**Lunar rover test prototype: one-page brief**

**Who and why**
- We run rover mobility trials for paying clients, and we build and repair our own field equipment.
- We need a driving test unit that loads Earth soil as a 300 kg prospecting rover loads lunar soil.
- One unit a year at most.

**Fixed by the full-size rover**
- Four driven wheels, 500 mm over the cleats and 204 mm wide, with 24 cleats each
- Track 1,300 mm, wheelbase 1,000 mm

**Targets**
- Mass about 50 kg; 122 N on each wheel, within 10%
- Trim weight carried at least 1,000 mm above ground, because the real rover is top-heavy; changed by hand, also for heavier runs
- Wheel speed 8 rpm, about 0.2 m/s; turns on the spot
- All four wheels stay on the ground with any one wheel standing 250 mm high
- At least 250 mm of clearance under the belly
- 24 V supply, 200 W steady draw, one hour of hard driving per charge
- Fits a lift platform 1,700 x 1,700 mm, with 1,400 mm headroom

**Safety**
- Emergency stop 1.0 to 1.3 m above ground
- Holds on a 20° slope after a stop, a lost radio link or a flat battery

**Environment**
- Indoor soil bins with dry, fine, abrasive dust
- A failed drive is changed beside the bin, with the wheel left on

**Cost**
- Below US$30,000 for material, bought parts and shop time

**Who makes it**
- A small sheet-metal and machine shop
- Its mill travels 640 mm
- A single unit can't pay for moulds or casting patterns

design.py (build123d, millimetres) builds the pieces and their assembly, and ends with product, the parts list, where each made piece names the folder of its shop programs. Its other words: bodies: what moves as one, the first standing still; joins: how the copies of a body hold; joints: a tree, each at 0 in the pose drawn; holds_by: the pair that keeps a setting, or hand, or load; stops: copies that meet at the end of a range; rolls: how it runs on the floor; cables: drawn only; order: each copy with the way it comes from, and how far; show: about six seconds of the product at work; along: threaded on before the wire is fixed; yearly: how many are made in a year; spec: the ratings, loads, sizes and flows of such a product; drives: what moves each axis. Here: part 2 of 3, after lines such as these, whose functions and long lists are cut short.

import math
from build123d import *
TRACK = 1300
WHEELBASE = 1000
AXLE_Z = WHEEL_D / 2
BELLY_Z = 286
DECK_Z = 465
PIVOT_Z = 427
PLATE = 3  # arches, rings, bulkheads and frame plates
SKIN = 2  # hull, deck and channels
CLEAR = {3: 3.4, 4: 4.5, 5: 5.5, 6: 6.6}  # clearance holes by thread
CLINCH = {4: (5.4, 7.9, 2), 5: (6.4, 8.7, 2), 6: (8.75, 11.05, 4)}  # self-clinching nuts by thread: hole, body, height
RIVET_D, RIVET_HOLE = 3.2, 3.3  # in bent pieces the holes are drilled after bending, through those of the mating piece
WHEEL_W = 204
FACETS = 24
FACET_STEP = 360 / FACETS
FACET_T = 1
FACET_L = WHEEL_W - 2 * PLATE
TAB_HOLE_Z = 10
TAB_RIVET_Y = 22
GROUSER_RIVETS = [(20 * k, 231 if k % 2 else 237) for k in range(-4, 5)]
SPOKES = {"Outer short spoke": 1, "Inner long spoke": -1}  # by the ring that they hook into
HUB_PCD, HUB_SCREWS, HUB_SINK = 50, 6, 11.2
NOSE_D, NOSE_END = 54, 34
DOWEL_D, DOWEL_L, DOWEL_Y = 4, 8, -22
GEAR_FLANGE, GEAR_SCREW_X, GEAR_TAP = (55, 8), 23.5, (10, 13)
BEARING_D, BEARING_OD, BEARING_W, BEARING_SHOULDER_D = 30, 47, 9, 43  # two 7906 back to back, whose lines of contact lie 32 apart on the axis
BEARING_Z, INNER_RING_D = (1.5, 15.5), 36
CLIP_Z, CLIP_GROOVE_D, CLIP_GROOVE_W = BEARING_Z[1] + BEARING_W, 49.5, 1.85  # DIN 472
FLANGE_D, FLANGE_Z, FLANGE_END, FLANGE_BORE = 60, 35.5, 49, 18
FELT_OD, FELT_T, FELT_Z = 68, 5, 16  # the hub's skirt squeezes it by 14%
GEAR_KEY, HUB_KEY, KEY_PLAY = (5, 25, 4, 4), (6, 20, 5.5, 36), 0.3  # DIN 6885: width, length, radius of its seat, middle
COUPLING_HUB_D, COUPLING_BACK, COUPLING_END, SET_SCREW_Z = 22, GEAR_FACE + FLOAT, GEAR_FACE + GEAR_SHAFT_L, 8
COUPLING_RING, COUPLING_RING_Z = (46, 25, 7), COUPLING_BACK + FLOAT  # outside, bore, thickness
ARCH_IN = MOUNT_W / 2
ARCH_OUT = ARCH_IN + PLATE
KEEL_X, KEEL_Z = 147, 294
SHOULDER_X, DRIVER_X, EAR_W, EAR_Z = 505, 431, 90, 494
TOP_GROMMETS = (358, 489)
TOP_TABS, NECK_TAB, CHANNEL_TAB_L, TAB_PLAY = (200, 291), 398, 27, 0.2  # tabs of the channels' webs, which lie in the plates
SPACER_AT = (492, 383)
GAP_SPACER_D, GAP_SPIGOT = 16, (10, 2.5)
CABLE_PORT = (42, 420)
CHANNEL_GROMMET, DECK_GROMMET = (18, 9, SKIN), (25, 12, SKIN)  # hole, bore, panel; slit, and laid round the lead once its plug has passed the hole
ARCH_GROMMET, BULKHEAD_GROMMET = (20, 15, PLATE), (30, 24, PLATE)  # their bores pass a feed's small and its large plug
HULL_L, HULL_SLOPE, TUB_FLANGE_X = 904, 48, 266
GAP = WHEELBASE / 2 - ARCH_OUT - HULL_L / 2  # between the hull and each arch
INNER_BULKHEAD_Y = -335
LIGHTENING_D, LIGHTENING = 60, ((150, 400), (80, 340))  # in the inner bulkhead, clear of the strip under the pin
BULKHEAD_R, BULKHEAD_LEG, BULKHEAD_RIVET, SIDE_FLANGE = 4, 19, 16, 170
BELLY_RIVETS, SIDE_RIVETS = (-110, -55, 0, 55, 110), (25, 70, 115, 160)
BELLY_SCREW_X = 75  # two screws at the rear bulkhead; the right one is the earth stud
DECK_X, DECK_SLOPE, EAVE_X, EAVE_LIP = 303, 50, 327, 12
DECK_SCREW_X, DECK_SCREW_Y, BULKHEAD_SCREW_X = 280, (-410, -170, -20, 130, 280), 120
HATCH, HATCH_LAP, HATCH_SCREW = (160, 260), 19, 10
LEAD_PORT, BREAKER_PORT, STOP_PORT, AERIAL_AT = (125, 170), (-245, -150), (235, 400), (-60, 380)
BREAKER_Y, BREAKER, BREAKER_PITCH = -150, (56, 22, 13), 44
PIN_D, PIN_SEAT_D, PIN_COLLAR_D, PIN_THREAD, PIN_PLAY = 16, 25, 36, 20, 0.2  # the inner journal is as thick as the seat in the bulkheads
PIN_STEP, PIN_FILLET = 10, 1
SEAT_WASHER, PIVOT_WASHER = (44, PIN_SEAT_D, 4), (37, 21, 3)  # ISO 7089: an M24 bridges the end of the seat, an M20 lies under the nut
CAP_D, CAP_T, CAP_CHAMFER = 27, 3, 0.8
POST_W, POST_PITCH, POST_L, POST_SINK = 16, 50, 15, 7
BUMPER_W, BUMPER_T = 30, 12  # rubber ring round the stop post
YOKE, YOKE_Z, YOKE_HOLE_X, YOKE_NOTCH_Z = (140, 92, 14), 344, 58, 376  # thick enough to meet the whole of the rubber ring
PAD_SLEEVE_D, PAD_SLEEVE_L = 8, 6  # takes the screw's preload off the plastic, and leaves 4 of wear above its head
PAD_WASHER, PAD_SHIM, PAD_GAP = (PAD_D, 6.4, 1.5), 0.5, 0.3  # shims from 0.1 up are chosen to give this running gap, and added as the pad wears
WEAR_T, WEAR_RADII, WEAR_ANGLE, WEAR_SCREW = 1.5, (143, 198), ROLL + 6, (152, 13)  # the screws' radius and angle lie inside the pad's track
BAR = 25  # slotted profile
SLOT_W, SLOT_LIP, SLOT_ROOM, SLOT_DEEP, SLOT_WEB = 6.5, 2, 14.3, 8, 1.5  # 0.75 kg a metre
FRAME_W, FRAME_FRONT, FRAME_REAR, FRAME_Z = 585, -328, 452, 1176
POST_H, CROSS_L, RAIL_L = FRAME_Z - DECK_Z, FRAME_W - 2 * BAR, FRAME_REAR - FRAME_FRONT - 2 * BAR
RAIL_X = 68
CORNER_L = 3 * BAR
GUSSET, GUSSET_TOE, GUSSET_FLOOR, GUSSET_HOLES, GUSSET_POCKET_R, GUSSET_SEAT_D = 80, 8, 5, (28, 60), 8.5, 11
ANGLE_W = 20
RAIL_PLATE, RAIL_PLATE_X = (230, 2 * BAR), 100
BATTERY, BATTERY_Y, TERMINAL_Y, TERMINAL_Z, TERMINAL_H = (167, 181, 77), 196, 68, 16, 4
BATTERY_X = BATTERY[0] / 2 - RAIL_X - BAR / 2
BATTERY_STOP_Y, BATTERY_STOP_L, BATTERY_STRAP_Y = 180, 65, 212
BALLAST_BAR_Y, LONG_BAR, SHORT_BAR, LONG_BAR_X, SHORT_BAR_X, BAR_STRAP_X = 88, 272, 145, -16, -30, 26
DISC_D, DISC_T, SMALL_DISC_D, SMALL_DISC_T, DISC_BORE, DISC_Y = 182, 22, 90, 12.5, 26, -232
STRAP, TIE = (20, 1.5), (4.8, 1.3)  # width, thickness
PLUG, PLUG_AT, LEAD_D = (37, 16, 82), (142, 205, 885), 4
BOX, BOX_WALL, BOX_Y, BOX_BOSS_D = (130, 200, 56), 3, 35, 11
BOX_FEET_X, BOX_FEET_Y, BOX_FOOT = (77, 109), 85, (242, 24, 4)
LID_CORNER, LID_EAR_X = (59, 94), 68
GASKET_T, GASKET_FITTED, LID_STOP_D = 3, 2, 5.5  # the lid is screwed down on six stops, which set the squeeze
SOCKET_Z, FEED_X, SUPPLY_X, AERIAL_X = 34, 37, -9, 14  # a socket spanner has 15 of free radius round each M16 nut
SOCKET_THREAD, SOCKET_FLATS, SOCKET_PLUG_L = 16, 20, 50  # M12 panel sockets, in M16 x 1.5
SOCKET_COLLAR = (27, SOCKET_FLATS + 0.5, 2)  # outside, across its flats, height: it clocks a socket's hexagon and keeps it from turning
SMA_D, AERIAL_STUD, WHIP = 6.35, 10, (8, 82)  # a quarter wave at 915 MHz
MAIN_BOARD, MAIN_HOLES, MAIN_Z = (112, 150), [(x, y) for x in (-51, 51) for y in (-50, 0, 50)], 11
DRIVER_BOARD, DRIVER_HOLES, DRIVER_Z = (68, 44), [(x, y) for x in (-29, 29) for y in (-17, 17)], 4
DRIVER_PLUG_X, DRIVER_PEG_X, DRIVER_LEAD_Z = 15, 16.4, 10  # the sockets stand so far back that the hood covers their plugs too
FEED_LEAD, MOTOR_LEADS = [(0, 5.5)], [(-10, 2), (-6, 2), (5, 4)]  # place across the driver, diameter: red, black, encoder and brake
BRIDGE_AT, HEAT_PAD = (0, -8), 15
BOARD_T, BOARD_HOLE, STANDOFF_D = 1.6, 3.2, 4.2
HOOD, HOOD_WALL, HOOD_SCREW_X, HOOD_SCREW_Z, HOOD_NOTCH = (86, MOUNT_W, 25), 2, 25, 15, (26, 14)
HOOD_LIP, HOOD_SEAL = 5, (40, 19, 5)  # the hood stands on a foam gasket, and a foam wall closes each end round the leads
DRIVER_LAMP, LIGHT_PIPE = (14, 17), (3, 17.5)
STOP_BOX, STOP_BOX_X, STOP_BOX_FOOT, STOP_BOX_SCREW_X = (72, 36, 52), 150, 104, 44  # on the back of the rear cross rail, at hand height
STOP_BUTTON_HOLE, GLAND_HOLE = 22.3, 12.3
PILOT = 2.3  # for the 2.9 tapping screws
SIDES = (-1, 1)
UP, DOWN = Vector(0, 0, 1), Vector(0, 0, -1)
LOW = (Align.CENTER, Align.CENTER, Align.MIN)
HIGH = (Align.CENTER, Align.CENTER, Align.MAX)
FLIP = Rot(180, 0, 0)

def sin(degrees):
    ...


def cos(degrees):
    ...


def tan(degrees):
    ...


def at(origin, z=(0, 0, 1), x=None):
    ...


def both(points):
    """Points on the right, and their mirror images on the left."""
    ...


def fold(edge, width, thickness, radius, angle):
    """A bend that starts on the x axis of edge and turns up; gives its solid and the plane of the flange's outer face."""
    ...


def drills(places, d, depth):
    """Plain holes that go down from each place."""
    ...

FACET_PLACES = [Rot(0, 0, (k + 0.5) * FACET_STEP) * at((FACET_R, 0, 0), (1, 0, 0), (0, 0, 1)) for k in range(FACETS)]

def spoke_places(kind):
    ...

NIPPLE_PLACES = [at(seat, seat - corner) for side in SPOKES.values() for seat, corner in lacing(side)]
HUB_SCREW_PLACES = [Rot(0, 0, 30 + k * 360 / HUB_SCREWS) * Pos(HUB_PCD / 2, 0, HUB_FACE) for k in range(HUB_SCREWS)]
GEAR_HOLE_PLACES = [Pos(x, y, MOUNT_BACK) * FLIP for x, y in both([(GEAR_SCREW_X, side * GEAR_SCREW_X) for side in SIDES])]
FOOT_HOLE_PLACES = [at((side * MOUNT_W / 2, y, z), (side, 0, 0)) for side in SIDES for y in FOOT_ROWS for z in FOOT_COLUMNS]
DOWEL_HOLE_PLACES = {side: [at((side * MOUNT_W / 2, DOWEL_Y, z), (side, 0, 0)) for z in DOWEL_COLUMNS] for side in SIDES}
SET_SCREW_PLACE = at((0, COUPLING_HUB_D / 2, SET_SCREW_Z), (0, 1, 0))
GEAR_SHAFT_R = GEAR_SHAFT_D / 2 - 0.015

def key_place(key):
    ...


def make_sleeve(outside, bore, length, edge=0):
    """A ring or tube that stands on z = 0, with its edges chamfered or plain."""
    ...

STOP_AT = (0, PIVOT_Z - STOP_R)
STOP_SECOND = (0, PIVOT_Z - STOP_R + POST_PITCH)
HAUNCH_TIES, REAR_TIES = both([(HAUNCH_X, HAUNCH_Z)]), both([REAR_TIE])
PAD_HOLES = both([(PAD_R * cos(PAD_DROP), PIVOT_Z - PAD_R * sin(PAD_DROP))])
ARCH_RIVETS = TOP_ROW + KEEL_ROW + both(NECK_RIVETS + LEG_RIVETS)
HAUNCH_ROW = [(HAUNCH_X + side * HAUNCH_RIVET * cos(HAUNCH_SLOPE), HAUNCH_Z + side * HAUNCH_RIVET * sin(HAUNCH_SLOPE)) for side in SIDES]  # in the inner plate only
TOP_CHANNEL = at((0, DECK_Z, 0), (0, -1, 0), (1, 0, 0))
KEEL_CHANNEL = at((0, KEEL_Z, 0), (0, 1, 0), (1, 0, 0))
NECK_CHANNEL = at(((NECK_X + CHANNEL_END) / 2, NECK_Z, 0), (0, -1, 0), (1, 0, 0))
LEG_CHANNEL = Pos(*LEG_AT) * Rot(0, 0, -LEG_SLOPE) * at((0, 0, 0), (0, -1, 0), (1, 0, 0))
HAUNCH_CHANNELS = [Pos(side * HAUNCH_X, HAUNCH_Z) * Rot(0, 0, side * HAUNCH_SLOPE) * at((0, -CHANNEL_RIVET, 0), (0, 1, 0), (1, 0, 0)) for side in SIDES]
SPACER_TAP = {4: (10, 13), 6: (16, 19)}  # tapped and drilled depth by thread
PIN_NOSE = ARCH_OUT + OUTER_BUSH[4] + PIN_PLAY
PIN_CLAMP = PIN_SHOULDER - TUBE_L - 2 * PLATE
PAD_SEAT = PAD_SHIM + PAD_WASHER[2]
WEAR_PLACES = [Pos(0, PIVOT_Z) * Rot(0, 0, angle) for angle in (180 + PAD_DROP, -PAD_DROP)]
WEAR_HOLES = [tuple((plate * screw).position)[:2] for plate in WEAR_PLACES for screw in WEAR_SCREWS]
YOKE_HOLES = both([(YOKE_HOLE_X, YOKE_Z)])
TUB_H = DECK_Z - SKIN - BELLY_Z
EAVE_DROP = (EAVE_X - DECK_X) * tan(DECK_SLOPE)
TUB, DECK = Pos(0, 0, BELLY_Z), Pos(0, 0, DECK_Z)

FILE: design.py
BULKHEADS = [at((0, y, 0), (0, way, 0), (-way, 0, 0)) for y, way in ((-HULL_L / 2, 1), (INNER_BULKHEAD_Y, 1), (HULL_L / 2, -1))]
BULKHEAD_RIVETS = [at((x, BELLY_Z, BULKHEAD_RIVET), (0, -1, 0)) for x in BELLY_RIVETS] + [
    at((side * (KEEL_X + s * cos(HULL_SLOPE)), BELLY_Z + s * sin(HULL_SLOPE), BULKHEAD_RIVET), (side * sin(HULL_SLOPE), -cos(HULL_SLOPE), 0)) for side in SIDES for s in SIDE_RIVETS
]
BULKHEAD_SCREWS = [at((side * BULKHEAD_SCREW_X, DECK_Z, BULKHEAD_RIVET), (0, 1, 0)) for side in SIDES]
BELLY_SCREWS = [at((side * BELLY_SCREW_X, BELLY_Z, BULKHEAD_RIVET), (0, -1, 0)) for side in SIDES]
BELLY_SCREW_PLACES = [BULKHEADS[2] * screw for screw in BELLY_SCREWS]
HULL_RIVET_PLACES = [bulkhead * rivet for bulkhead in BULKHEADS for rivet in BULKHEAD_RIVETS]
EDGE_SCREW_PLACES = [Pos(side * DECK_SCREW_X, y, DECK_Z) for side in SIDES for y in DECK_SCREW_Y]
CROSS_SCREW_PLACES = [bulkhead * screw for bulkhead in BULKHEADS for screw in BULKHEAD_SCREWS]
HATCH_HOLES = both([(HATCH[0] / 2 + HATCH_SCREW, way * HATCH[1] / 2) for way in (-1, 0, 1)])
BOX_FEET = both([(x, side * BOX_FEET_Y) for x in BOX_FEET_X for side in SIDES])
POST_X = (FRAME_W - BAR) / 2
POST_PLACES = [Pos(side * POST_X, y, DECK_Z) for y in (FRAME_FRONT + BAR / 2, FRAME_REAR - BAR / 2) for side in SIDES]
GUSSET_PLACES = [at((side * POST_X, y, DECK_Z), UP, (0, way, 0)) for y, way in ((FRAME_FRONT + BAR, 1), (FRAME_REAR - BAR, -1)) for side in SIDES]
GUSSET_FOOT_PLACES = [gusset * Pos(x, 0, 0) for gusset in GUSSET_PLACES for x in GUSSET_HOLES]
BREAKER_PLACE = at((-(DECK_X + EAVE_X) / 2, BREAKER_Y, DECK_Z - EAVE_DROP / 2), (-sin(DECK_SLOPE), 0, cos(DECK_SLOPE)), (0, -1, 0))
BREAKER_HOLE_PLACES = [BREAKER_PLACE * Pos(side * BREAKER_PITCH / 2, 0) for side in SIDES]
PIN_SEAT_PLACE = Pos(0, PIVOT_Z) * FLIP


def make_tub():
    rim = KEEL_X + TUB_H / tan(HULL_SLOPE)
    half = [(KEEL_X, 0), (rim, TUB_H), (TUB_FLANGE_X, TUB_H)]
    below = TUB.inverse() * Pos(0, 0, -SKIN)
    with BuildPart() as tub:
        with BuildSketch(Plane.XZ):
            with BuildLine():
                FilletPolyline(*[(-x, z) for x, z in reversed(half)], *half, radius=2 * SKIN)
                offset(amount=SKIN, side=Side.LEFT)
            make_face()
        extrude(amount=HULL_L / 2, both=True)
        holes = drills([TUB.inverse() * place for place in HULL_RIVET_PLACES], RIVET_HOLE, SKIN)
        holes += drills([Pos(x, BOX_Y + y, SKIN) for x, y in BOX_FEET] + [TUB.inverse() * place for place in BELLY_SCREW_PLACES], CLEAR[5], SKIN)
        holes += drills([below * place for place in EDGE_SCREW_PLACES], CLINCH[4][0], SKIN)
        holes += drills([below * place for place in GUSSET_FOOT_PLACES], CLINCH[5][0], SKIN)
        holes += drills([below * place for place in POST_PLACES], 12, SKIN)  # room for the heads of the post screws
        add(holes, mode=Mode.SUBTRACT)
    return tub.part


def make_deck():
    half = [(DECK_X, 0), (EAVE_X, -EAVE_DROP), (EAVE_X, -EAVE_DROP - EAVE_LIP)]
    with BuildPart() as deck:
        with BuildSketch(Plane.XZ):
            with BuildLine():
                FilletPolyline(*[(-x, z) for x, z in reversed(half)], *half, radius=2 * SKIN)
                offset(amount=SKIN, side=Side.RIGHT)
            make_face()
        extrude(amount=HULL_L / 2, both=True)
        with BuildSketch():
            with Locations((0, BOX_Y)):
                RectangleRounded(*HATCH, 15)
                with Locations(HATCH_HOLES):
                    Circle(CLINCH[4][0] / 2)
            with Locations(LEAD_PORT, BREAKER_PORT, STOP_PORT):
                Circle(DECK_GROMMET[0] / 2)
            with Locations(AERIAL_AT):
                Circle(AERIAL_STUD / 2 + 0.15)
        extrude(amount=-SKIN, mode=Mode.SUBTRACT)
        for places, d in [(EDGE_SCREW_PLACES + CROSS_SCREW_PLACES, CLEAR[4]), (GUSSET_FOOT_PLACES, CLEAR[5]), (POST_PLACES, CLEAR[6]), (BREAKER_HOLE_PLACES, CLINCH[4][0])]:
            add(drills([DECK.inverse() * place for place in places], d, SKIN), mode=Mode.SUBTRACT)
    return deck.part


def make_hatch():
    with BuildPart() as hatch:
        with BuildSketch():
            RectangleRounded(HATCH[0] + 2 * HATCH_LAP, HATCH[1] + 2 * HATCH_LAP, 10)
            with Locations(HATCH_HOLES):
                Circle(CLEAR[4] / 2, mode=Mode.SUBTRACT)
        extrude(amount=SKIN)
    return hatch.part


def make_bulkhead(holes, belly_screws=(), eased=False):
    """A web with four flanges that lie inside the tub and under the deck; x across, y the height. eased: the pin's seat is chamfered for the pin's fillet."""
    inset = SKIN + PLATE + BULKHEAD_R
    low, high = BELLY_Z + inset, DECK_Z - inset
    foot, run = KEEL_X - inset * tan(HULL_SLOPE / 2), (high - low) / sin(HULL_SLOPE)
    head = foot + run * cos(HULL_SLOPE)
    edges = [(Pos(0, low) * Rot(0, 0, 180), 2 * foot - 6), (Pos(0, high), 2 * TUB_FLANGE_X - 8)]
    edges += [(Pos(side * foot, low) * Rot(0, 0, 180 + side * HULL_SLOPE) * Pos(-side * (SIDE_FLANGE / 2 + 3), 0), SIDE_FLANGE) for side in SIDES]
    with BuildPart() as bulkhead:
        with BuildSketch():
            Polygon((-foot, low), (foot, low), (head, high), (-head, high), align=None)
            for points, d in [(both([CABLE_PORT]), BULKHEAD_GROMMET[0]), *holes]:
                with Locations(points):
                    Circle(d / 2, mode=Mode.SUBTRACT)
        extrude(amount=PLATE)
        if eased:
            with Locations(PIN_SEAT_PLACE):
                CounterSinkHole(PIN_SEAT_D / 2, PIN_SEAT_D / 2 + PIN_FILLET, PLATE, 90)
        for edge, width in edges:
            bend, flange = fold(edge, width, PLATE, BULKHEAD_R, 90)
            add(bend)
            with BuildSketch(flange):
                Rectangle(width, BULKHEAD_LEG, align=(Align.CENTER, Align.MIN))
            extrude(amount=PLATE, dir=flange.z_dir)
        add(drills(BULKHEAD_RIVETS, RIVET_HOLE, SKIN + PLATE) + drills(BULKHEAD_SCREWS, CLINCH[4][0], SKIN + PLATE) + drills(belly_screws, CLEAR[5], SKIN + PLATE), mode=Mode.SUBTRACT)
    return bulkhead.part


def make_pivot_bulkhead():
    return make_bulkhead([([(0, PIVOT_Z)], PIN_SEAT_D), (YOKE_HOLES, CLEAR[6]), (WEAR_HOLES, CLINCH[4][0])], eased=True)


def make_inner_bulkhead():
    """The pin's rear seat, reamed through the whole sheet."""
    return make_bulkhead([([(0, PIVOT_Z)], PIN_SEAT_D), (both(LIGHTENING), LIGHTENING_D)])


def make_rear_bulkhead():
    return make_bulkhead([([STOP_AT, *REAR_TIES], GAP_SPIGOT[0] + TAB_PLAY)], BELLY_SCREWS)


# ================================ Frame ================================

SLOT_HALF = [(SLOT_W / 2, BAR / 2), (SLOT_W / 2, BAR / 2 - SLOT_LIP), (SLOT_ROOM / 2, BAR / 2 - SLOT_LIP), (SLOT_ROOM / 2, SLOT_ROOM / 2 + SLOT_WEB), (BAR / 2 - SLOT_DEEP - SLOT_WEB, BAR / 2 - SLOT_DEEP)]
BAR_SIDE = [(BAR / 2 - 1, BAR / 2), *SLOT_HALF, *[(-x, y) for x, y in reversed(SLOT_HALF)], (1 - BAR / 2, BAR / 2)]
BAR_OUTLINE = [(x * cos(a) - y * sin(a), x * sin(a) + y * cos(a)) for a in (0, 90, 180, 270) for x, y in BAR_SIDE]
BAR_PORT = 5  # the core size of M6


def make_bar(length, tapped=0):
    """25 x 25 profile with four slots for M5 nuts, from z = 0 up."""
    with BuildPart() as bar:
        with BuildSketch():
            Polygon(*BAR_OUTLINE, align=None)
            Circle(BAR_PORT / 2, mode=Mode.SUBTRACT)
        extrude(amount=length)
        if tapped:
            Cylinder(3, tapped, align=LOW, mode=Mode.SUBTRACT)
    return bar.part


def make_frame_post():
    return make_bar(POST_H, SPACER_TAP[6][0])


def make_cross_rail():
    return make_bar(CROSS_L)


def make_long_rail():
    return make_bar(RAIL_L)


def make_long_ballast_bar():
    return make_bar(LONG_BAR)


def make_short_ballast_bar():
    return make_bar(SHORT_BAR)


def make_corner_plate():
    with BuildPart() as plate:
        with BuildSketch() as outline:
            Polygon((0, 0), (CORNER_L, 0), (CORNER_L, BAR), (BAR, BAR), (BAR, CORNER_L), (0, CORNER_L), align=None)
            fillet(outline.vertices(), 1.5)
            with Locations([((i + 0.5) * BAR, (j + 0.5) * BAR) for i, j in ((0, 0), (1, 0), (2, 0), (0, 1), (0, 2))]):
                Circle(CLEAR[5] / 2, mode=Mode.SUBTRACT)
        extrude(amount=PLATE)
    return plate.part


GUSSET_BACK_HOLES = [at((PLATE, 0, z), (1, 0, 0), UP) for z in GUSSET_HOLES]
GUSSET_OUTLINE = [(0, 0), (GUSSET, 0), (GUSSET, GUSSET_TOE), (GUSSET_TOE, GUSSET), (0, GUSSET)]
GUSSET_POCKET_W = BAR - 2 * PLATE


def make_gusset():
    with BuildPart() as gusset:
        with BuildSketch(Plane.XZ):
            Polygon(*GUSSET_OUTLINE, align=None)
        extrude(amount=BAR / 2, both=True)
        with BuildSketch(Plane.XY.offset(GUSSET_FLOOR)):
            with Locations((PLATE + 1, 0)):
                RectangleRounded(2 * GUSSET, GUSSET_POCKET_W, GUSSET_POCKET_R, align=(Align.MIN, Align.CENTER))
        extrude(amount=GUSSET, mode=Mode.SUBTRACT)
        add(drills([hole * FLIP for hole in GUSSET_BACK_HOLES], GUSSET_SEAT_D, 10), mode=Mode.SUBTRACT)  # flat seats for the heads
        add(drills(GUSSET_BACK_HOLES + [Pos(x, 0, GUSSET_FLOOR) for x in GUSSET_HOLES], CLEAR[5], GUSSET_FLOOR), mode=Mode.SUBTRACT)
    return gusset.part


ANGLE_HOLES = [at((BAR / 2, PLATE, 0), (0, 1, 0), (1, 0, 0)), at((PLATE, BAR / 2, 0), (1, 0, 0), (0, 1, 0))]


def make_angle_bracket():
    with BuildPart() as bracket:
        with BuildSketch():
            Polygon((0, 0), (BAR, 0), (BAR, PLATE), (PLATE, PLATE), (PLATE, BAR), (0, BAR), align=None)
        extrude(amount=ANGLE_W / 2, both=True)
        add(drills(ANGLE_HOLES, CLEAR[5], PLATE), mode=Mode.SUBTRACT)
    return bracket.part


def make_flat_plate(size, holes):
    with BuildPart() as plate:
        with BuildSketch():
            RectangleRounded(*size, 2)
            with Locations(holes):
                Circle(CLEAR[5] / 2, mode=Mode.SUBTRACT)
        extrude(amount=PLATE)
    return plate.part


def make_rail_plate():
    return make_flat_plate(RAIL_PLATE, both([(RAIL_PLATE_X, BAR / 2), (RAIL_X, -BAR / 2)]))


def make_battery_stop():
    return make_flat_plate((BATTERY_STOP_L, BAR), [((BAR - BATTERY_STOP_L) / 2 + k * BAR, 0) for k in (0, 1)])


def make_slot_nut():
    """Head and neck are round at two corners, so that it turns a quarter; the neck's other two then stop against the slot's lips."""
    width, head, neck = 5.8, (10, -3.1), (5.8, 1.3)
    with BuildPart() as nut:
        for length, height in (head, neck):
            with BuildSketch() as outline:
                Rectangle(width, length)
                fillet([v for v in outline.vertices() if v.X * v.Y > 0], 2.6)
            extrude(amount=height)
        Hole(2.5)
    return nut.part


# ================================ Battery and ballast ================================

TERMINALS = [at((BATTERY[0] / 2 + TERMINAL_H, side * TERMINAL_Y, TERMINAL_Z), (1, 0, 0), DOWN) for side in SIDES]
LUG_T, LUG_R, LUG_NECK, LUG_L = 0.8, 2, 7.3, 17.8
DISC_TOP = 3 * DISC_T + TIE[1]


def make_battery():
    with BuildPart() as battery:
        Box(*BATTERY, align=LOW)
        fillet(battery.edges().filter_by(Axis.X), 3)
        with Locations(TERMINALS):
            Cylinder(6, TERMINAL_H, align=HIGH)
        add(drills(TERMINALS, 5, 10), mode=Mode.SUBTRACT)
    return battery.part


def make_ring_lug():
    with BuildPart() as lug:
        with BuildSketch():
            Circle(4.75)
            Rectangle(LUG_NECK - 0.2, 3.4, align=(Align.MIN, Align.CENTER))
            Circle(2.65, mode=Mode.SUBTRACT)
        extrude(amount=LUG_T)
        with BuildSketch(Plane.YZ.offset(LUG_NECK - 0.8)):
            with Locations((0, LUG_R)):
                Circle(LUG_R)
                Circle(LUG_R - LUG_T, mode=Mode.SUBTRACT)
        extrude(amount=4.8)
    return lug.part


def make_lug_sleeve():
    with BuildPart() as sleeve:
        with BuildSketch(Plane.YZ.offset(LUG_NECK)):
            with Locations((0, LUG_R)):
                Circle(2.45)
                Circle(LUG_R + 0.03, mode=Mode.SUBTRACT)
        extrude(amount=LUG_L - LUG_NECK)
    return sleeve.part


def make_power_plug():
    """Two mated halves of a two-pole connector, each crimped on its two leads."""
    width, depth, length = PLUG
    with BuildPart() as plug:
        Box(width, depth, length)
        fillet(plug.edges().filter_by(Axis.Z), 3)
        with GridLocations(width, 0, 2, 1):
            Box(3, depth, length / 3, mode=Mode.SUBTRACT)
        add(drills([end * Pos(x, 0, length / 2) for end in (Pos(), FLIP) for x in (-8, 8)], LEAD_D, length / 2 - 2), mode=Mode.SUBTRACT)
    return plug.part


def make_barbell_plate(d, thickness, band, dish):
    """A boss and a rim, each band wide, with a dished web between them."""
    rim, bore, face = d / 2, DISC_BORE / 2, thickness / 2
    half = [(bore, face), (bore + band, face), (bore + band + dish, face - dish), (rim - band - dish, face - dish), (rim - band, face), (rim, face)]
    with BuildPart() as disc:
        with BuildSketch(Plane.XZ) as section:
            Polygon(*[(r, face - z) for r, z in half], *[(r, face + z) for r, z in reversed(half)], align=None)
            fillet(section.vertices().group_by(Axis.X)[-1], band / 3)
        revolve(axis=Axis.Z)
    return disc.part


def make_band(points, size, buckle, tail=0, turn=0):
    """A strap or cable tie drawn tight round a section in the plane XZ, with its buckle or head (x, z, length, height); its tail is turned from straight down."""
    width, thickness = size
    x, z, length, height = buckle
    with BuildPart() as band:
        with BuildSketch(Plane.XZ):
            Polygon(*points, align=None)
            offset(amount=thickness)
            with Locations((x, z)):
                Rectangle(length, height)
                if tail:
                    Rectangle(thickness, tail, turn, align=(Align.CENTER, Align.MAX))
            Polygon(*points, align=None, mode=Mode.SUBTRACT)
        extrude(amount=width / 2, both=True)
    return band.part


def make_battery_strap():
    left, right = -RAIL_X - BAR / 2, BATTERY_X + BATTERY[0] / 2
    return make_band([(left, -BAR), (-left, -BAR), (right, 0), (right, BATTERY[2]), (left, BATTERY[2])], STRAP, (left + 30, BATTERY[2] + 4, 30, 8))


def make_bar_strap():
    return make_band([(-BAR / 2, 0), (BAR / 2, 0), (BAR / 2, 3 * BAR), (-BAR / 2, 3 * BAR)], STRAP, (0, 3 * BAR + 2, 16, 4))


TIE_IN = math.sqrt((DISC_BORE / 2) ** 2 - (TIE[0] / 2) ** 2)

def make_rail_tie():
    """Through the bores of all five plates and round one rail."""
    loop = [(TIE_IN, -BAR), (RAIL_X + BAR / 2, -BAR), (DISC_D / 2, 0), (DISC_D / 2, DISC_TOP), (TIE_IN, DISC_TOP)]
    return make_band(loop, TIE, (TIE_IN + 2, -BAR - 3, 6, 6), 30)


def make_disc_tie():
    return make_band([(TIE_IN, 0), (DISC_D / 2, 0), (DISC_D / 2, 2 * DISC_T), (TIE_IN, 2 * DISC_T)], TIE, (DISC_D / 2 + 3, 1.5 * DISC_T, 6, 6), 20, 90)


# ================================ Electronics ================================

LID_HOLES = both([(LID_EAR_X, 0), *[(LID_CORNER[0], side * LID_CORNER[1]) for side in SIDES]])


def on_box(x, way):
    """A place on the box's front (-1) or rear (1) end."""
    return at((x, way * BOX[1] / 2, SOCKET_Z), (0, way, 0))


SOCKETS = {"Feed": [on_box(side * FEED_X, way) for way in SIDES for side in SIDES], "Supply": [on_box(SUPPLY_X, 1)], "Stop": [on_box(0, -1)]}
SOCKET_PLACES = [place for places in SOCKETS.values() for place in places]
AERIAL_SOCKET = on_box(AERIAL_X, 1)
HOOD_HOLES = [at((x, side * HOOD[1] / 2, HOOD_SCREW_Z), (0, side, 0)) for side in SIDES for x in (-HOOD_SCREW_X, HOOD_SCREW_X)]
LAMP_HOLE = Pos(*DRIVER_LAMP, HOOD[2])
DRIVER_PEGS = [(-DRIVER_PEG_X, FEED_LEAD[0][0]), (DRIVER_PEG_X, (MOTOR_LEADS[0][0] + MOTOR_LEADS[1][0]) / 2)]  # of the feed's and the motor's socket


def make_board(size, holes):
    with BuildPart() as board:
        with BuildSketch():
            RectangleRounded(*size, 2)
            with Locations(holes):
                Circle(BOARD_HOLE / 2, mode=Mode.SUBTRACT)
        extrude(amount=BOARD_T)
    return board.part


def make_driver_board():
    return make_board(DRIVER_BOARD, DRIVER_HOLES + DRIVER_PEGS)


def make_main_board():
    return make_board(MAIN_BOARD, MAIN_HOLES)


def make_driver_hood():
    length, width, height = HOOD
    with BuildPart() as hood:
        Box(*HOOD, align=LOW)
        fillet(hood.edges().group_by(Axis.Z)[-1].filter_by(Axis.Y), 3)
        Box(length - 2 * HOOD_WALL, width - 2 * HOOD_LIP, height - HOOD_WALL, align=LOW, mode=Mode.SUBTRACT)
        with Locations((0, 0, HOOD_LIP)):
            Box(length - 2 * HOOD_WALL, width - 2 * HOOD_WALL, height - HOOD_WALL - HOOD_LIP, align=LOW, mode=Mode.SUBTRACT)
        Box(length, *HOOD_NOTCH, align=LOW, mode=Mode.SUBTRACT)  # for the leads, with a foam wall behind it
        Box(length, width, GASKET_FITTED, align=LOW, mode=Mode.SUBTRACT)
        with Locations([(x, y, HOOD_SCREW_Z - 4) for x, y in both([(HOOD_SCREW_X, side * (width / 2 - 4.5)) for side in SIDES])]):
            Box(8, 9, height - HOOD_SCREW_Z + 4, align=LOW)
        add(drills(HOOD_HOLES, PILOT, 9) + drills([LAMP_HOLE], CLEAR[3], HOOD_WALL), mode=Mode.SUBTRACT)
    return hood.part


def make_hood_gasket():
    length, width, _ = HOOD
    with BuildPart() as gasket:
        with BuildSketch():
            Rectangle(length, width)
            RectangleRounded(length - 2 * (HOOD_WALL + HOOD_SEAL[2]), width - 2 * HOOD_LIP, 2, mode=Mode.SUBTRACT)
        extrude(amount=GASKET_T)
    return gasket.part


def make_hood_seal(leads):
    """Stuck inside one end of the hood, and slit with a knife from its foot to each lead's hole."""
    width, height, thickness = HOOD_SEAL
    with BuildPart() as seal:
        with BuildSketch():
            Rectangle(width, height, align=(Align.CENTER, Align.MIN))
            for y, d in leads:
                with Locations((y, DRIVER_LEAD_Z - GASKET_FITTED)):
                    Circle(d / 2, mode=Mode.SUBTRACT)
        extrude(amount=thickness)
    return seal.part


def make_feed_seal():
    return make_hood_seal(FEED_LEAD)


def make_lead_seal():
    return make_hood_seal(MOTOR_LEADS)


def make_heat_pad():
    """Leads the bridge's heat from the vias under it into the top channel."""
    with BuildPart() as pad:
        Box(HEAT_PAD, HEAT_PAD, DRIVER_Z, align=LOW)
    return pad.part


def make_light_pipe():
    """Brings the driver's amber lamp up through the hood, and is glued into it."""
    d, length = LIGHT_PIPE
    with BuildPart() as pipe:
        Cylinder(d / 2, length, align=HIGH)
        Cylinder(d / 2 + 0.5, 1.5, align=LOW)
        fillet(pipe.edges().filter_by(GeomType.CIRCLE).sort_by(Axis.Z)[-1], 1.2)
    return pipe.part


def box_rim():
    """The top face of the box's walls, which the gasket repeats."""
    with BuildSketch() as rim:
        RectangleRounded(*BOX[:2], 6)
        RectangleRounded(BOX[0] - 2 * BOX_WALL, BOX[1] - 2 * BOX_WALL, 3, mode=Mode.SUBTRACT)
        with Locations(LID_HOLES):
            Circle(BOX_BOSS_D / 2)
        fillet(rim.face().inner_wires()[0].vertices(), 2)
        fillet([v for v in rim.vertices() if abs(v.Y) < BOX_BOSS_D and abs(abs(v.X) - BOX[0] / 2) < 0.01], 2)
    return rim.sketch


def make_electronics_box():
    rim = box_rim()
    with BuildPart() as box:
        extrude(rim, amount=BOX[2])
        with BuildSketch():
            RectangleRounded(*BOX[:2], 6)
            with GridLocations(0, 2 * BOX_FEET_Y, 1, 2):
                RectangleRounded(*BOX_FOOT[:2], 5)
            with Locations(BOX_FEET):
                Circle(CLEAR[5] / 2, mode=Mode.SUBTRACT)
        extrude(amount=BOX_FOOT[2])
        with Locations(MAIN_HOLES):
            Cylinder(3.5, MAIN_Z, align=LOW)
        with Locations([(x, y, BOX[2]) for x, y in LID_HOLES]):
            Cylinder(LID_STOP_D / 2, GASKET_FITTED, align=LOW)
        outside, flats, height = SOCKET_COLLAR
        with BuildSketch(*[Plane(place) for place in SOCKET_PLACES]):
            Circle(outside / 2)
            RegularPolygon(flats / 2, 6, major_radius=False, mode=Mode.SUBTRACT)
        extrude(amount=height)
        holes = drills([Pos(x, y, MAIN_Z) for x, y in MAIN_HOLES], PILOT, 9) + drills([Pos(x, y, BOX[2] + GASKET_FITTED) for x, y in LID_HOLES], PILOT, 11)
        add(holes + drills(SOCKET_PLACES, SOCKET_THREAD + 0.3, BOX_WALL) + drills([AERIAL_SOCKET], CLEAR[6], BOX_WALL), mode=Mode.SUBTRACT)
    return box.part


def make_box_gasket():
    rim = box_rim()
    with BuildPart() as gasket:
        extrude(rim, amount=GASKET_T)
        add(drills([Pos(x, y, GASKET_T) for x, y in LID_HOLES], LID_STOP_D + 0.5, GASKET_T), mode=Mode.SUBTRACT)
    return gasket.part


def make_box_lid():
    outline = Face(box_rim().face().outer_wire())
    with BuildPart() as lid:
        with BuildSketch():
            add(outline)
            with Locations(LID_HOLES):
                Circle(CLEAR[3] / 2, mode=Mode.SUBTRACT)
        extrude(amount=SKIN)
    return lid.part


def make_breaker():
    length, width, height = BREAKER
    with BuildPart() as breaker:
        with BuildSketch():
            RectangleRounded(length, width, 3)
            with GridLocations(BREAKER_PITCH, 0, 2, 1):
                Circle(CLEAR[4] / 2, mode=Mode.SUBTRACT)
        extrude(amount=PLATE)
        Box(BREAKER_PITCH - 10, width, height, align=LOW)
        with Locations((0, 0, height)):
            Box(16, 8, 5)  # the rocker
        add(drills([at((x, width / 2, 8), (0, 1, 0)) for x in (-8, 8)], 5, 6), mode=Mode.SUBTRACT)  # its two terminals
    return breaker.part


def make_stop_button_body():
    with BuildPart() as body:
        Cylinder(14.75, 11, align=LOW)
        fillet(body.edges().group_by(Axis.Z)[-1], 1.2)
        Cylinder(11, 13, align=HIGH)
        with Locations((0, 0, 11)):
            Cylinder(9.17, 12, mode=Mode.SUBTRACT)
    return body.part


def make_stop_button_head():
    with BuildPart() as head:
        with Locations((0, 0, 20)):
            Cylinder(20, 19, align=LOW)
        fillet(head.edges().group_by(Axis.Z)[-1], 9.5)
        fillet(head.edges().group_by(Axis.Z)[0], 1.5)
        with Locations((0, 0, 10.2)):
            Cylinder(9.02, 26, align=LOW)
    return head.part


def make_stop_button_nut():
    with BuildPart() as nut:
        with Locations((0, 0, -SKIN - 3)):
            Cylinder(14.5, 6)
            with PolarLocations(14.5, 12):
                Cylinder(1.45, 6, mode=Mode.SUBTRACT)
            Hole(11)
    return nut.part


def make_stop_button_contacts():
    with BuildPart() as contacts:
        with Locations((0, 0, -13)):
            Box(29.5, 29.5, 6, align=HIGH)
            fillet(contacts.edges().filter_by(Axis.Z), 2)
            with GridLocations(10, 0, 2, 1):
                Box(9.7, 38, 34, align=HIGH)
        with Locations((0, 0, -39)):
            with GridLocations(10, 38, 2, 2):
                Box(4.5, 12, 4.5, mode=Mode.SUBTRACT)  # for the wires
    return contacts.part


STOP_BOX_HOLES = both([(STOP_BOX_SCREW_X, 0)])
STOP_GLAND = at((23, STOP_BOX[1] / 2, 20), (0, 1, 0), UP)


def make_stop_box():
    length, width, height = STOP_BOX
    with BuildPart() as box:
        with BuildSketch():
            RectangleRounded(STOP_BOX_FOOT, width, 4)
            with Locations(STOP_BOX_HOLES):
                Circle(CLEAR[5] / 2, mode=Mode.SUBTRACT)
        extrude(amount=PLATE)
        with BuildSketch():
            RectangleRounded(length, width, 4)
        extrude(amount=height)
        with BuildSketch():
            RectangleRounded(length - 2 * SKIN, width - 2 * SKIN, 2)
        extrude(amount=height - SKIN, mode=Mode.SUBTRACT)
        add(drills([Pos(0, 0, height)], STOP_BUTTON_HOLE, SKIN) + drills([STOP_GLAND], GLAND_HOLE, SKIN), mode=Mode.SUBTRACT)
    return box.part


def make_stop_box_back():
    with BuildPart() as back:
        with BuildSketch():
            RectangleRounded(STOP_BOX_FOOT, STOP_BOX[1], 4)
            with Locations(STOP_BOX_HOLES):
                Circle(CLEAR[5] / 2, mode=Mode.SUBTRACT)
        extrude(amount=SKIN)
    return back.part


def make_grommet(hole, bore, panel):
    """Push-in type: a flange above the panel and a tapered lip below it."""
    r, inside = hole / 2, bore / 2
    with BuildPart() as grommet:
        with BuildSketch(Plane.XZ) as section:
            Polygon((inside, -panel - 4), (r - 1, -panel - 4), (r + 1, -panel - 0.5), (r + 1, -panel), (r, -panel), (r, 0), (r + 2, 0), (r + 2, 3), (inside, 3), align=None)
            fillet(section.vertices().group_by(Axis.Y)[-1], 1)
        revolve(axis=Axis.Z)
    return grommet.part


def make_gland():
    with BuildPart() as gland:
        with BuildSketch():
            RegularPolygon(7.5, 6, major_radius=False)
        extrude(amount=3.5)
        Cylinder(6, 8, align=HIGH)
        Cylinder(6, 5.5, align=LOW)
        with Locations((0, 0, 5.5)):
            Cylinder(8.35, 16.5, align=LOW)
        fillet(gland.edges().filter_by(GeomType.CIRCLE).sort_by(Axis.Z)[-1], 2.5)
        Hole(3.25)
    return gland.part


def make_panel_nut(d, flats, thickness):
    with BuildPart() as nut:
        with BuildSketch():
            RegularPolygon(flats / 2, 6, major_radius=False)
            Circle(d / 2, mode=Mode.SUBTRACT)
        extrude(amount=thickness)
    return nut.part


def make_socket():
    """M12 panel socket to IEC 61076-2, fitted from the front; its insert and the O-ring under its hexagon are not drawn."""
    with BuildPart() as socket:
        with BuildSketch():
            RegularPolygon(SOCKET_FLATS / 2, 6, major_radius=False)
        extrude(amount=4)
        Cylinder(SOCKET_THREAD / 2, 15, align=HIGH)
        add(drills([Pos(0, 0, 4)], 12, 9), mode=Mode.SUBTRACT)
    return socket.part


def make_socket_plug():
    """As screwed into its socket: thread, ring, body and cable nut."""
    outline = [(6, -4.5), (6, 4), (10, 4), (10, 18), (9.5, 18), (9.5, 38), (7.5, 40), (7.5, SOCKET_PLUG_L), (4.5, SOCKET_PLUG_L), (4.5, SOCKET_PLUG_L - 6)]
    with BuildPart() as plug:
        with BuildSketch(Plane.XZ):
            Polygon((0, -4.5), *outline, (0, SOCKET_PLUG_L - 6), align=None)
        revolve(axis=Axis.Z)
    return plug.part


def make_aerial_socket():
    """SMA bulkhead jack, fitted from inside."""
    with BuildPart() as socket:
        with BuildSketch(Plane.XY.offset(-BOX_WALL)):
            RegularPolygon(4, 6, major_radius=False)
        extrude(amount=-2)
        with Locations((0, 0, -1)):
            Cylinder(SMA_D / 2, 18)
    return socket.part


def make_aerial_plug():
    with BuildPart() as plug:
        with BuildSketch(Plane.XY.offset(3)):
            RegularPolygon(4, 6, major_radius=False)
        extrude(amount=8)
        with Locations((0, 0, 11)):
            Cylinder(2.5, 9, align=LOW)
        add(drills([Pos(0, 0, 8)], SMA_D, 5), mode=Mode.SUBTRACT)
    return plug.part


def make_aerial():
    d, length = WHIP
    with BuildPart() as aerial:
        Cylinder(d / 2, length, align=LOW)
        fillet(aerial.edges().group_by(Axis.Z)[-1], d / 2 - 1)
        Cone(9, d / 2 + 1, 12, align=LOW)
        Cylinder(AERIAL_STUD / 2, 10, align=HIGH)
    return aerial.part


# ================================ Standard fasteners ================================

BUTTON = {3: (5.7, 1.65, 2), 4: (7.6, 2.2, 2.5), 5: (9.5, 2.75, 3), 6: (10.5, 3.3, 4)}  # ISO 7380: head, height, key
CAP = {3: (5.5, 3, 2.5), 4: (7, 4, 3), 6: (10, 6, 5)}  # ISO 4762
LARGE_WASHER = {5: (15, 5.3, 1), 6: (18, 6.4, 1.6)}  # ISO 7093: outside, bore, thickness
WASHER_M5 = (10, 5.3, 1)  # ISO 7089
LOCKNUT = {5: (8, 4.7, 6.2), 12: (18, 10.8, 14.4), 20: (30, 18, 24)}  # ISO 7040: flats, hexagon, height


def make_screw(head, d, length, key):
    """A screw with the head's outline (radius, z) and a hexagon socket."""
    top = head[-1][1]
    with BuildPart() as screw:
        with BuildSketch(Plane.XZ):
            Polygon((0, -length), (0.4 * d, -length), (d / 2, 0.1 * d - length), *head, (0, top), align=None)
        revolve(axis=Axis.Z)
        with BuildSketch(Plane.XY.offset(top)):
            RegularPolygon(key / 2, 6, major_radius=False)
        extrude(amount=-0.35 * d, mode=Mode.SUBTRACT)
    return screw.part


def make_button_screw(d, length):
    across, height, key = BUTTON[d]
    r = across / 2
    return make_screw([(d / 2, 0), (r, 0), (r, 0.15 * height), (0.82 * r, 0.65 * height), (0.52 * r, height)], d, length, key)


def make_cap_screw(d, length):
    across, height, key = CAP[d]
    return make_screw([(d / 2, 0), (across / 2, 0), (across / 2, 0.9 * height), (0.45 * across, height)], d, length, key)


def make_set_screw():
    return make_screw([(2, 0)], 4, 4, 2)


def make_hub_screw():
    return make_screw([(2.5, -3.1), (HUB_SINK / 2, 0)], 5, 12, 3)


def make_tapping_screw():
    return make_screw([(1.45, 0), (2.75, 0), (2.75, 1.3), (1.8, 2.4)], 2.9, 9.5, 2)


def make_locknut(d):
    flats, hexagon, height = LOCKNUT[d]
    with BuildPart() as nut:
        with BuildSketch():
            RegularPolygon(flats / 2, 6, major_radius=False)
        extrude(amount=hexagon)
        Cylinder(0.46 * flats, height, align=LOW)
        Hole(d / 2)
    return nut.part


def make_clinch_nut(d):
    with BuildPart() as nut:
        Cylinder(CLINCH[d][1] / 2, CLINCH[d][2], align=LOW)
        Cylinder(CLINCH[d][0] / 2, 0.9, align=HIGH)
        Hole(d / 2)
    return nut.part


def make_solid_rivet(d, grip):
    r, height = 0.875 * d, 0.6 * d
    with BuildPart() as rivet:
        with BuildSketch(Plane.XZ):
            Polygon((0, -grip - height), (0.6 * r, -grip - 0.75 * height), (r, -grip), (d / 2, -grip), (d / 2, 0), (r, 0), (0.6 * r, 0.75 * height), (0, height), align=None)
        revolve(axis=Axis.Z)
    return rivet.part


def make_blind_rivet():
    """As set in a plate and a skin, with the broken mandrel in it."""
    r, grip = RIVET_D / 2, PLATE + SKIN
    with BuildPart() as rivet:
        with BuildSketch(Plane.XZ):
            Polygon((0, -grip - 4.5), (r, -grip - 4.5), (2.3, -grip - 1.3), (2.2, -grip), (r, -grip), (r, 0), (3.35, 0), (3.35, 0.45), (1, 1.3), (1, 0.4), (0, 0.4), align=None)
        revolve(axis=Axis.Z)
    return rivet.part


# ================================ Where each copy sits ================================

CORNERS = {"front left": (-1, -1), "front right": (1, -1), "rear left": (-1, 1), "rear right": (1, 1)}
WHEELS = [at((sx * TRACK / 2, sy * WHEELBASE / 2, AXLE_Z), (sx, 0, 0), (0, sx, 0)) for sx, sy in CORNERS.values()]
DRIVERS = [at((sx * DRIVER_X, sy * WHEELBASE / 2, DECK_Z), UP, (sx, 0, 0)) for sx, sy in CORNERS.values()]
ARCHES = FRONT, REAR = [at((0, way * WHEELBASE / 2, 0), (0, way, 0), (-way, 0, 0)) for way in SIDES]
PIVOT = FRONT * Pos(0, PIVOT_Z)
BOX_PLACE = Pos(0, BOX_Y, BELLY_Z + SKIN)
BATTERY_PLACE = Pos(BATTERY_X, BATTERY_Y, FRAME_Z)
DISCS = Pos(0, DISC_Y, FRAME_Z)
RAIL_Z = FRAME_Z - BAR / 2
STOP_BOX_PLACE = at((STOP_BOX_X, FRAME_REAR + SKIN, RAIL_Z), (0, 1, 0), (1, 0, 0))


def each(frames, places):
    return [frame * place for frame in frames for place in places]


def lifted(places, height):
    return each(places, [Pos(0, 0, height)])


def under(places, depth):
    """On the far side of a stack, facing away from it."""
    return each(places, [Pos(0, 0, -depth) * FLIP])


def outside(points, height=0):
    return [Pos(x, y, ARCH_OUT + height) for x, y in points]


def inside(points, height=0):
    return [Pos(x, y, -ARCH_OUT - height) * FLIP for x, y in points]


def corner_plate(corner, normal, inward):
    return at(corner, normal, inward if Vector(inward).cross(DOWN).dot(Vector(normal)) > 0 else DOWN)


def bracket(corner, first, second):
    return at(corner, Vector(first).cross(Vector(second)), first)


CORNER_PLATES = [
    corner_plate((sx * FRAME_W / 2, y, FRAME_Z), *ways)
    for y, sy in ((FRAME_FRONT, -1), (FRAME_REAR, 1)) for sx in SIDES for ways in (((0, sy, 0), (-sx, 0, 0)), ((sx, 0, 0), (0, -sy, 0)))
]
RAIL_BRACKETS = [bracket((sx * RAIL_X + side * BAR / 2, FRAME_REAR - BAR, RAIL_Z), (side, 0, 0), (0, -1, 0)) for sx in SIDES for side in SIDES]
BAR_BRACKETS = [bracket((sx * RAIL_X, BALLAST_BAR_Y - BAR / 2, FRAME_Z), (0, -1, 0), UP) for sx in SIDES]
RAIL_PLATE_PLACE = Pos(0, FRAME_FRONT + BAR, FRAME_Z - BAR) * FLIP
BATTERY_STOP_PLACE = at((-RAIL_X - BAR / 2, BATTERY_STOP_Y, FRAME_Z - BAR + BATTERY_STOP_L / 2), (-1, 0, 0), UP)
ACROSS = Rot(0, 0, 90)
SLOT_SCREWS = [  # x runs along the slot
    *each(CORNER_PLATES, [place for k in (1.5, 2.5) for place in (Pos(k * BAR, BAR / 2, PLATE), Pos(BAR / 2, k * BAR, PLATE) * ACROSS)]),
    *each(GUSSET_PLACES, GUSSET_BACK_HOLES),
    *each(RAIL_BRACKETS, ANGLE_HOLES),
    *each([RAIL_PLATE_PLACE], [place for sx in SIDES for place in (Pos(sx * RAIL_PLATE_X, BAR / 2, PLATE), Pos(sx * RAIL_X, -BAR / 2, PLATE) * ACROSS)]),
    *each(BAR_BRACKETS, [ANGLE_HOLES[0], ANGLE_HOLES[1] * ACROSS]),
    BATTERY_STOP_PLACE * Pos((BAR - BATTERY_STOP_L) / 2, 0, PLATE) * ACROSS,
]
HATCH_PLACES = [Pos(x, BOX_Y + y, DECK_Z) for x, y in HATCH_HOLES]
BOX_FOOT_PLACES = [Pos(x, BOX_Y + y, BELLY_Z) * FLIP for x, y in BOX_FEET]
STOP_BOX_SCREWS = [STOP_BOX_PLACE * Pos(x, y, PLATE) for x, y in STOP_BOX_HOLES]
STOP_POST = [FRONT * place * ACROSS for place in inside([(0, STOP_AT[1] + POST_PITCH / 2)])]
BELLY_NUT, EARTH_STUD = under(BELLY_SCREW_PLACES, SKIN + PLATE + WASHER_M5[2])
LUG_PLACES = each([BATTERY_PLACE], TERMINALS) + [at(EARTH_STUD.position, UP, (0, -1, 0))]
LEFT_AND_RIGHT = (Rot(0, 180, 0), Pos())

COPIES = {
    "Facet": each(WHEELS, FACET_PLACES),
    "Rim ring": each(WHEELS, [Pos(0, 0, -WHEEL_W / 2), Pos(0, 0, FACET_L / 2)]),
    "Ring rivet": each(each(WHEELS, FACET_PLACES), [at((side * WHEEL_W / 2, y, TAB_HOLE_Z), (side, 0, 0)) for side in SIDES for y in (-TAB_RIVET_Y, TAB_RIVET_Y)]),
    "Grouser rivet": each(WHEELS, [Rot(0, 0, k * FACET_STEP) * at((r, FACET_T, z), (0, 1, 0)) for k in range(FACETS) for z, r in GROUSER_RIVETS]),
    **{kind: each(WHEELS, spoke_places(kind)) for kind in SPOKES},
    "Nipple": each(WHEELS, NIPPLE_PLACES),
    "Hub screw": each(WHEELS, HUB_SCREW_PLACES),
    **{name: WHEELS for name in ("Hub", "Drive flange", "Axle", "Coupling hub", "Gear shaft", "Gearhead", "Motor", "Drive mount")},
    "Coupling ring": lifted(WHEELS, COUPLING_RING_Z),
    "Coupling screw": lifted(each(WHEELS, [SET_SCREW_PLACE]), GEAR_SHAFT_R + 4 - COUPLING_HUB_D / 2),
    "Gear key": each(WHEELS, [key_place(GEAR_KEY)]),
    "Hub key": each(WHEELS, [key_place(HUB_KEY)]),
    **{name: each(WHEELS, [Pos(0, 0, z) for z in BEARING_Z]) for name in ("Bearing inner ring", "Bearing outer ring")},
    **{name: lifted(WHEELS, BEARING_Z[0] + BEARING_W) for name in ("Bearing spacer", "Outer spacer")},
    "Circlip": lifted(WHEELS, CLIP_Z),
    "Lip seal": under(WHEELS, -NOSE_END),
    "Felt ring": lifted(WHEELS, FELT_Z),
    "Axle washer": lifted(WHEELS, FLANGE_END),
    "Axle nut": lifted(WHEELS, FLANGE_END + 2.5),
    "Gear screw": each(WHEELS, lifted(GEAR_HOLE_PLACES, GEAR_FLANGE[1])),
    "Dowel": [wheel * place for wheel, (sx, sy) in zip(WHEELS, CORNERS.values()) for place in lifted(DOWEL_HOLE_PLACES[-sx * sy], PLATE - DOWEL_L)],
    "Foot screw": lifted(each(WHEELS, FOOT_HOLE_PLACES), PLATE),
    "Front face plate": lifted([FRONT], ARCH_IN),
    "Front inner plate": lifted([FRONT], -ARCH_OUT),
    "Rear face plate": lifted([REAR], ARCH_IN),
    "Rear inner plate": lifted([REAR], -ARCH_OUT),
    "Top channel": each(ARCHES, [TOP_CHANNEL]),
    "Keel channel": each(ARCHES, [KEEL_CHANNEL]),
    "Haunch channel": each(ARCHES, HAUNCH_CHANNELS),
    "Neck channel": each(each(ARCHES, LEFT_AND_RIGHT), [NECK_CHANNEL]),
    "Leg channel": each(each(ARCHES, LEFT_AND_RIGHT), [LEG_CHANNEL]),
    "Arch rivet": each(ARCHES, outside(ARCH_RIVETS) + inside(ARCH_RIVETS + both(HAUNCH_ROW))),
    "Arch spacer": each(ARCHES, [Pos(x, y) for x, y in both([SPACER_AT])]),
    "Spacer screw": each(ARCHES, outside(both([SPACER_AT])) + inside(both([SPACER_AT]))),
    "Tie spacer": each([REAR], [Pos(x, y) for x, y in REAR_TIES]),
    "Tie screw": each(ARCHES, outside(HAUNCH_TIES) + inside(HAUNCH_TIES)),
    "Rear tie screw": each([REAR], outside(REAR_TIES)),
    "Keel spacer": each(ARCHES, [Pos(x, y) for x, y in (STOP_AT, *HAUNCH_TIES)]),
    "Keel screw": each(ARCHES, outside([STOP_AT])),
    "Channel grommet": each(DRIVERS, [Pos(x - DRIVER_X, 0) for x in TOP_GROMMETS]),
    "Arch grommet": each(ARCHES, inside(both([CABLE_PORT]))),
    "Standoff": each(DRIVERS, [Pos(x, y, -SKIN) for x, y in DRIVER_HOLES]),
    "Driver board": lifted(DRIVERS, DRIVER_Z),
    "Driver screw": each(DRIVERS, [Pos(x, y, DRIVER_Z + BOARD_T) for x, y in DRIVER_HOLES]),
    "Heat pad": each(DRIVERS, [Pos(*BRIDGE_AT)]),
    "Hood gasket": DRIVERS,
    "Driver hood": DRIVERS,
    "Feed seal": each(DRIVERS, [at((HOOD_WALL - HOOD[0] / 2, 0, GASKET_FITTED), (1, 0, 0), (0, 1, 0))]),
    "Lead seal": each(DRIVERS, [at((HOOD[0] / 2 - HOOD_WALL - HOOD_SEAL[2], 0, GASKET_FITTED), (1, 0, 0), (0, 1, 0))]),
    "Light pipe": each(DRIVERS, [LAMP_HOLE]),
    "Hood screw": lifted(each(DRIVERS, HOOD_HOLES), PLATE),
    "Pivot boss": [PIVOT],
    "Pivot bush": each([PIVOT], outside([(0, 0)])),
    "Inner pivot bush": each([PIVOT], inside([(0, 0)])),
    "Pad shim": each([FRONT], inside(PAD_HOLES)),
    "Pad washer": each([FRONT], inside(PAD_HOLES, PAD_SHIM)),
    **{name: each([FRONT], inside(PAD_HOLES, PAD_SEAT)) for name in ("Slide pad", "Pad sleeve")},
    "Pad screw": each([FRONT], inside(PAD_HOLES, PAD_SEAT + PAD_SLEEVE_L)),
    "Pad nut": each([FRONT], [Pos(x, y, -ARCH_IN) for x, y in PAD_HOLES]),
    "Wear plate": lifted(each(BULKHEADS[:1], WEAR_PLACES), -WEAR_T),
    "Wear plate screw": each(BULKHEADS[:1], [Pos(x, y, -WEAR_T) * FLIP for x, y in WEAR_HOLES]),
    "Wear plate nut": each(BULKHEADS[:1], [Pos(x, y, PLATE) for x, y in WEAR_HOLES]),
    "Stop post": STOP_POST,
    "Stop screw": each([FRONT], inside([STOP_AT, STOP_SECOND], POST_L - POST_SINK)),
    "Stop nut": [FRONT * Pos(*STOP_SECOND, -ARCH_IN)],
    "Pivot pin": [PIVOT],
    "Pivot cap": lifted([PIVOT], PIN_NOSE),
    "Cap screw": lifted([PIVOT], PIN_NOSE + CAP_T),
    "Pivot tube": lifted([PIVOT], PIN_CLAMP + PLATE),
    "Seat washer": under([PIVOT], -PIN_CLAMP),
    "Pivot washer": under([PIVOT], SEAT_WASHER[2] - PIN_CLAMP),
    "Pivot nut": under([PIVOT], SEAT_WASHER[2] + PIVOT_WASHER[2] - PIN_CLAMP),
    "Stop ring": lifted(STOP_POST, POST_L - BUMPER_T),
    "Stop yoke": lifted(BULKHEADS[:1], -YOKE[2]),
    "Yoke screw": each(BULKHEADS[:1], [Pos(x, y, PLATE) for x, y in YOKE_HOLES]),
    "Gap spacer": each([REAR], inside([STOP_AT, *REAR_TIES])),
    "Rear washer": each([REAR], inside([STOP_AT, *REAR_TIES], GAP + PLATE)),
    "Rear screw": each([REAR], inside([STOP_AT, *REAR_TIES], GAP + PLATE + LARGE_WASHER[6][2])),
    "Tub": [TUB],
    "Deck": [DECK],
    "Pivot bulkhead": BULKHEADS[:1],
    "Inner bulkhead": BULKHEADS[1:2],
    "Rear bulkhead": BULKHEADS[2:],
    "Hull rivet": HULL_RIVET_PLACES,
    "Belly screw": BELLY_SCREW_PLACES,
    "Belly washer": under(BELLY_SCREW_PLACES, SKIN + PLATE),
    "Belly nut": [BELLY_NUT, *lifted([EARTH_STUD], LUG_T)],
    "Bulkhead grommet": each(BULKHEADS, [Pos(x, y, PLATE) for x, y in both([CABLE_PORT])]),
    "Deck screw": EDGE_SCREW_PLACES + CROSS_SCREW_PLACES,
    "Tub clinch nut": under(EDGE_SCREW_PLACES, 2 * SKIN),
    "Bulkhead clinch nut": under(CROSS_SCREW_PLACES, SKIN + PLATE),
    "Deck clinch nut": under(HATCH_PLACES + BREAKER_HOLE_PLACES, SKIN),
    "Gusset clinch nut": under(GUSSET_FOOT_PLACES, 2 * SKIN),
    "Hatch": [Pos(0, BOX_Y, DECK_Z)],
    "Hatch screw": lifted(HATCH_PLACES, SKIN),
    "Deck grommet": [DECK * Pos(x, y) for x, y in (LEAD_PORT, BREAKER_PORT, STOP_PORT)],
    "Aerial": [DECK * Pos(*AERIAL_AT)],
    "Aerial nut": under([DECK * Pos(*AERIAL_AT)], SKIN),
    "Breaker": [BREAKER_PLACE],

    "Breaker screw": lifted(BREAKER_HOLE_PLACES, PLATE),
    **{f"Stop button {part}": lifted([STOP_BOX_PLACE * ACROSS], STOP_BOX[2]) for part in ("body", "head", "nut", "contacts")},
    "Stop box": [STOP_BOX_PLACE],
    "Stop box back": lifted([STOP_BOX_PLACE], -SKIN),
    "Stop box screw": STOP_BOX_SCREWS,
    "Gland": [STOP_BOX_PLACE * STOP_GLAND],
    "Gland nut": under([STOP_BOX_PLACE * STOP_GLAND], SKIN),
    "Electronics box": [BOX_PLACE],
    "Box screw": BOX_FOOT_PLACES,
    "Box washer": under(BOX_FOOT_PLACES, SKIN + BOX_FOOT[2]),
    "Box nut": under(BOX_FOOT_PLACES, SKIN + BOX_FOOT[2] + LARGE_WASHER[5][2]),
    **{f"{use} {half}": each([BOX_PLACE], places) for use, places in SOCKETS.items() for half in ("socket", "plug")},
    "Socket nut": under(each([BOX_PLACE], SOCKET_PLACES), BOX_WALL),
    **{f"Aerial {part}": [BOX_PLACE * AERIAL_SOCKET] for part in ("socket", "socket nut", "plug")},
    "Main board": lifted([BOX_PLACE], MAIN_Z),
    "Board screw": each([BOX_PLACE], [Pos(x, y, MAIN_Z + BOARD_T) for x, y in MAIN_HOLES]),
    "Box gasket": lifted([BOX_PLACE], BOX[2]),
    "Box lid": lifted([BOX_PLACE], BOX[2] + GASKET_FITTED),
    "Lid screw": each([BOX_PLACE], [Pos(x, y, BOX[2] + GASKET_FITTED + SKIN) for x, y in LID_HOLES]),
    "Frame post": POST_PLACES,
    "Post screw": under(POST_PLACES, SKIN),
    "Gusset": GUSSET_PLACES,
    "Gusset screw": lifted(GUSSET_FOOT_PLACES, GUSSET_FLOOR),
    "Cross rail": [at((-CROSS_L / 2, y, RAIL_Z), (1, 0, 0), UP) for y in (FRAME_FRONT + BAR / 2, FRAME_REAR - BAR / 2)],
    "Long rail": [at((x, FRAME_FRONT + BAR, RAIL_Z), (0, 1, 0), UP) for x in (-POST_X, POST_X, -RAIL_X, RAIL_X)],
    "Corner plate": CORNER_PLATES,
    "Angle bracket": RAIL_BRACKETS + BAR_BRACKETS,
    "Rail plate": [RAIL_PLATE_PLACE],
    "Battery stop": [BATTERY_STOP_PLACE],
    "Slot screw": SLOT_SCREWS,
    "Slot nut": lifted(SLOT_SCREWS + lifted(STOP_BOX_SCREWS, -SKIN), -PLATE - SLOT_LIP),
    "Long ballast bar": [at((LONG_BAR_X - LONG_BAR / 2, BALLAST_BAR_Y, FRAME_Z + k * BAR), (1, 0, 0), UP) for k in (0.5, 1.5)],
    "Short ballast bar": [at((SHORT_BAR_X - SHORT_BAR / 2, BALLAST_BAR_Y, FRAME_Z + 2.5 * BAR), (1, 0, 0), UP)],
    "Bar strap": [Pos(side * BAR_STRAP_X, BALLAST_BAR_Y, FRAME_Z) * ACROSS for side in SIDES],
    "Ballast disc": each([DISCS], [Pos(0, 0, z) for z in (0, DISC_T + TIE[1], 2 * DISC_T + TIE[1])]),
    "Trim disc": each([DISCS], [Pos(0, 0, -k * SMALL_DISC_T) for k in (1, 2)]),
    "Disc tie": each([DISCS], [Rot(0, 0, angle) * Pos(0, 0, DISC_T + TIE[1]) for angle in (-90, 40, 140)]),
    "Rail tie": each([DISCS], [Rot(0, 0, angle) for angle in (0, 180)]),
    "Battery": [BATTERY_PLACE],
    "Battery strap": [Pos(0, BATTERY_STRAP_Y, FRAME_Z)],
    **{name: LUG_PLACES for name in ("Ring lug", "Lug sleeve")},
    "Terminal screw": lifted(each([BATTERY_PLACE], TERMINALS), LUG_T),
    "Power plug": [Pos(*PLUG_AT)],
}


def placed(name, shape):
    return [place * shape for place in COPIES[name]]


if __name__ == "__main__":
    assembly = Compound(children=[
        *placed("Tub", make_tub()),  # Tub
        *placed("Deck", make_deck()),  # Deck
        *placed("Pivot bulkhead", make_pivot_bulkhead()),  # Pivot bulkhead
        *placed("Inner bulkhead", make_inner_bulkhead()),  # Inner bulkhead
        *placed("Rear bulkhead", make_rear_bulkhead()),  # Rear bulkhead
        *placed("Hull rivet", make_blind_rivet()),  # Hull rivet
        *placed("Belly screw", make_button_screw(5, 16)),  # Belly screw
        *placed("Belly washer", make_sleeve(*WASHER_M5)),  # Belly washer
        *placed("Belly nut", make_locknut(5)),  # Belly nut
        *placed("Bulkhead grommet", make_grommet(*BULKHEAD_GROMMET)),  # Bulkhead grommet
        *placed("Deck screw", make_button_screw(4, 10)),  # Deck screw
        *placed("Tub clinch nut", make_clinch_nut(4)),  # Tub clinch nut
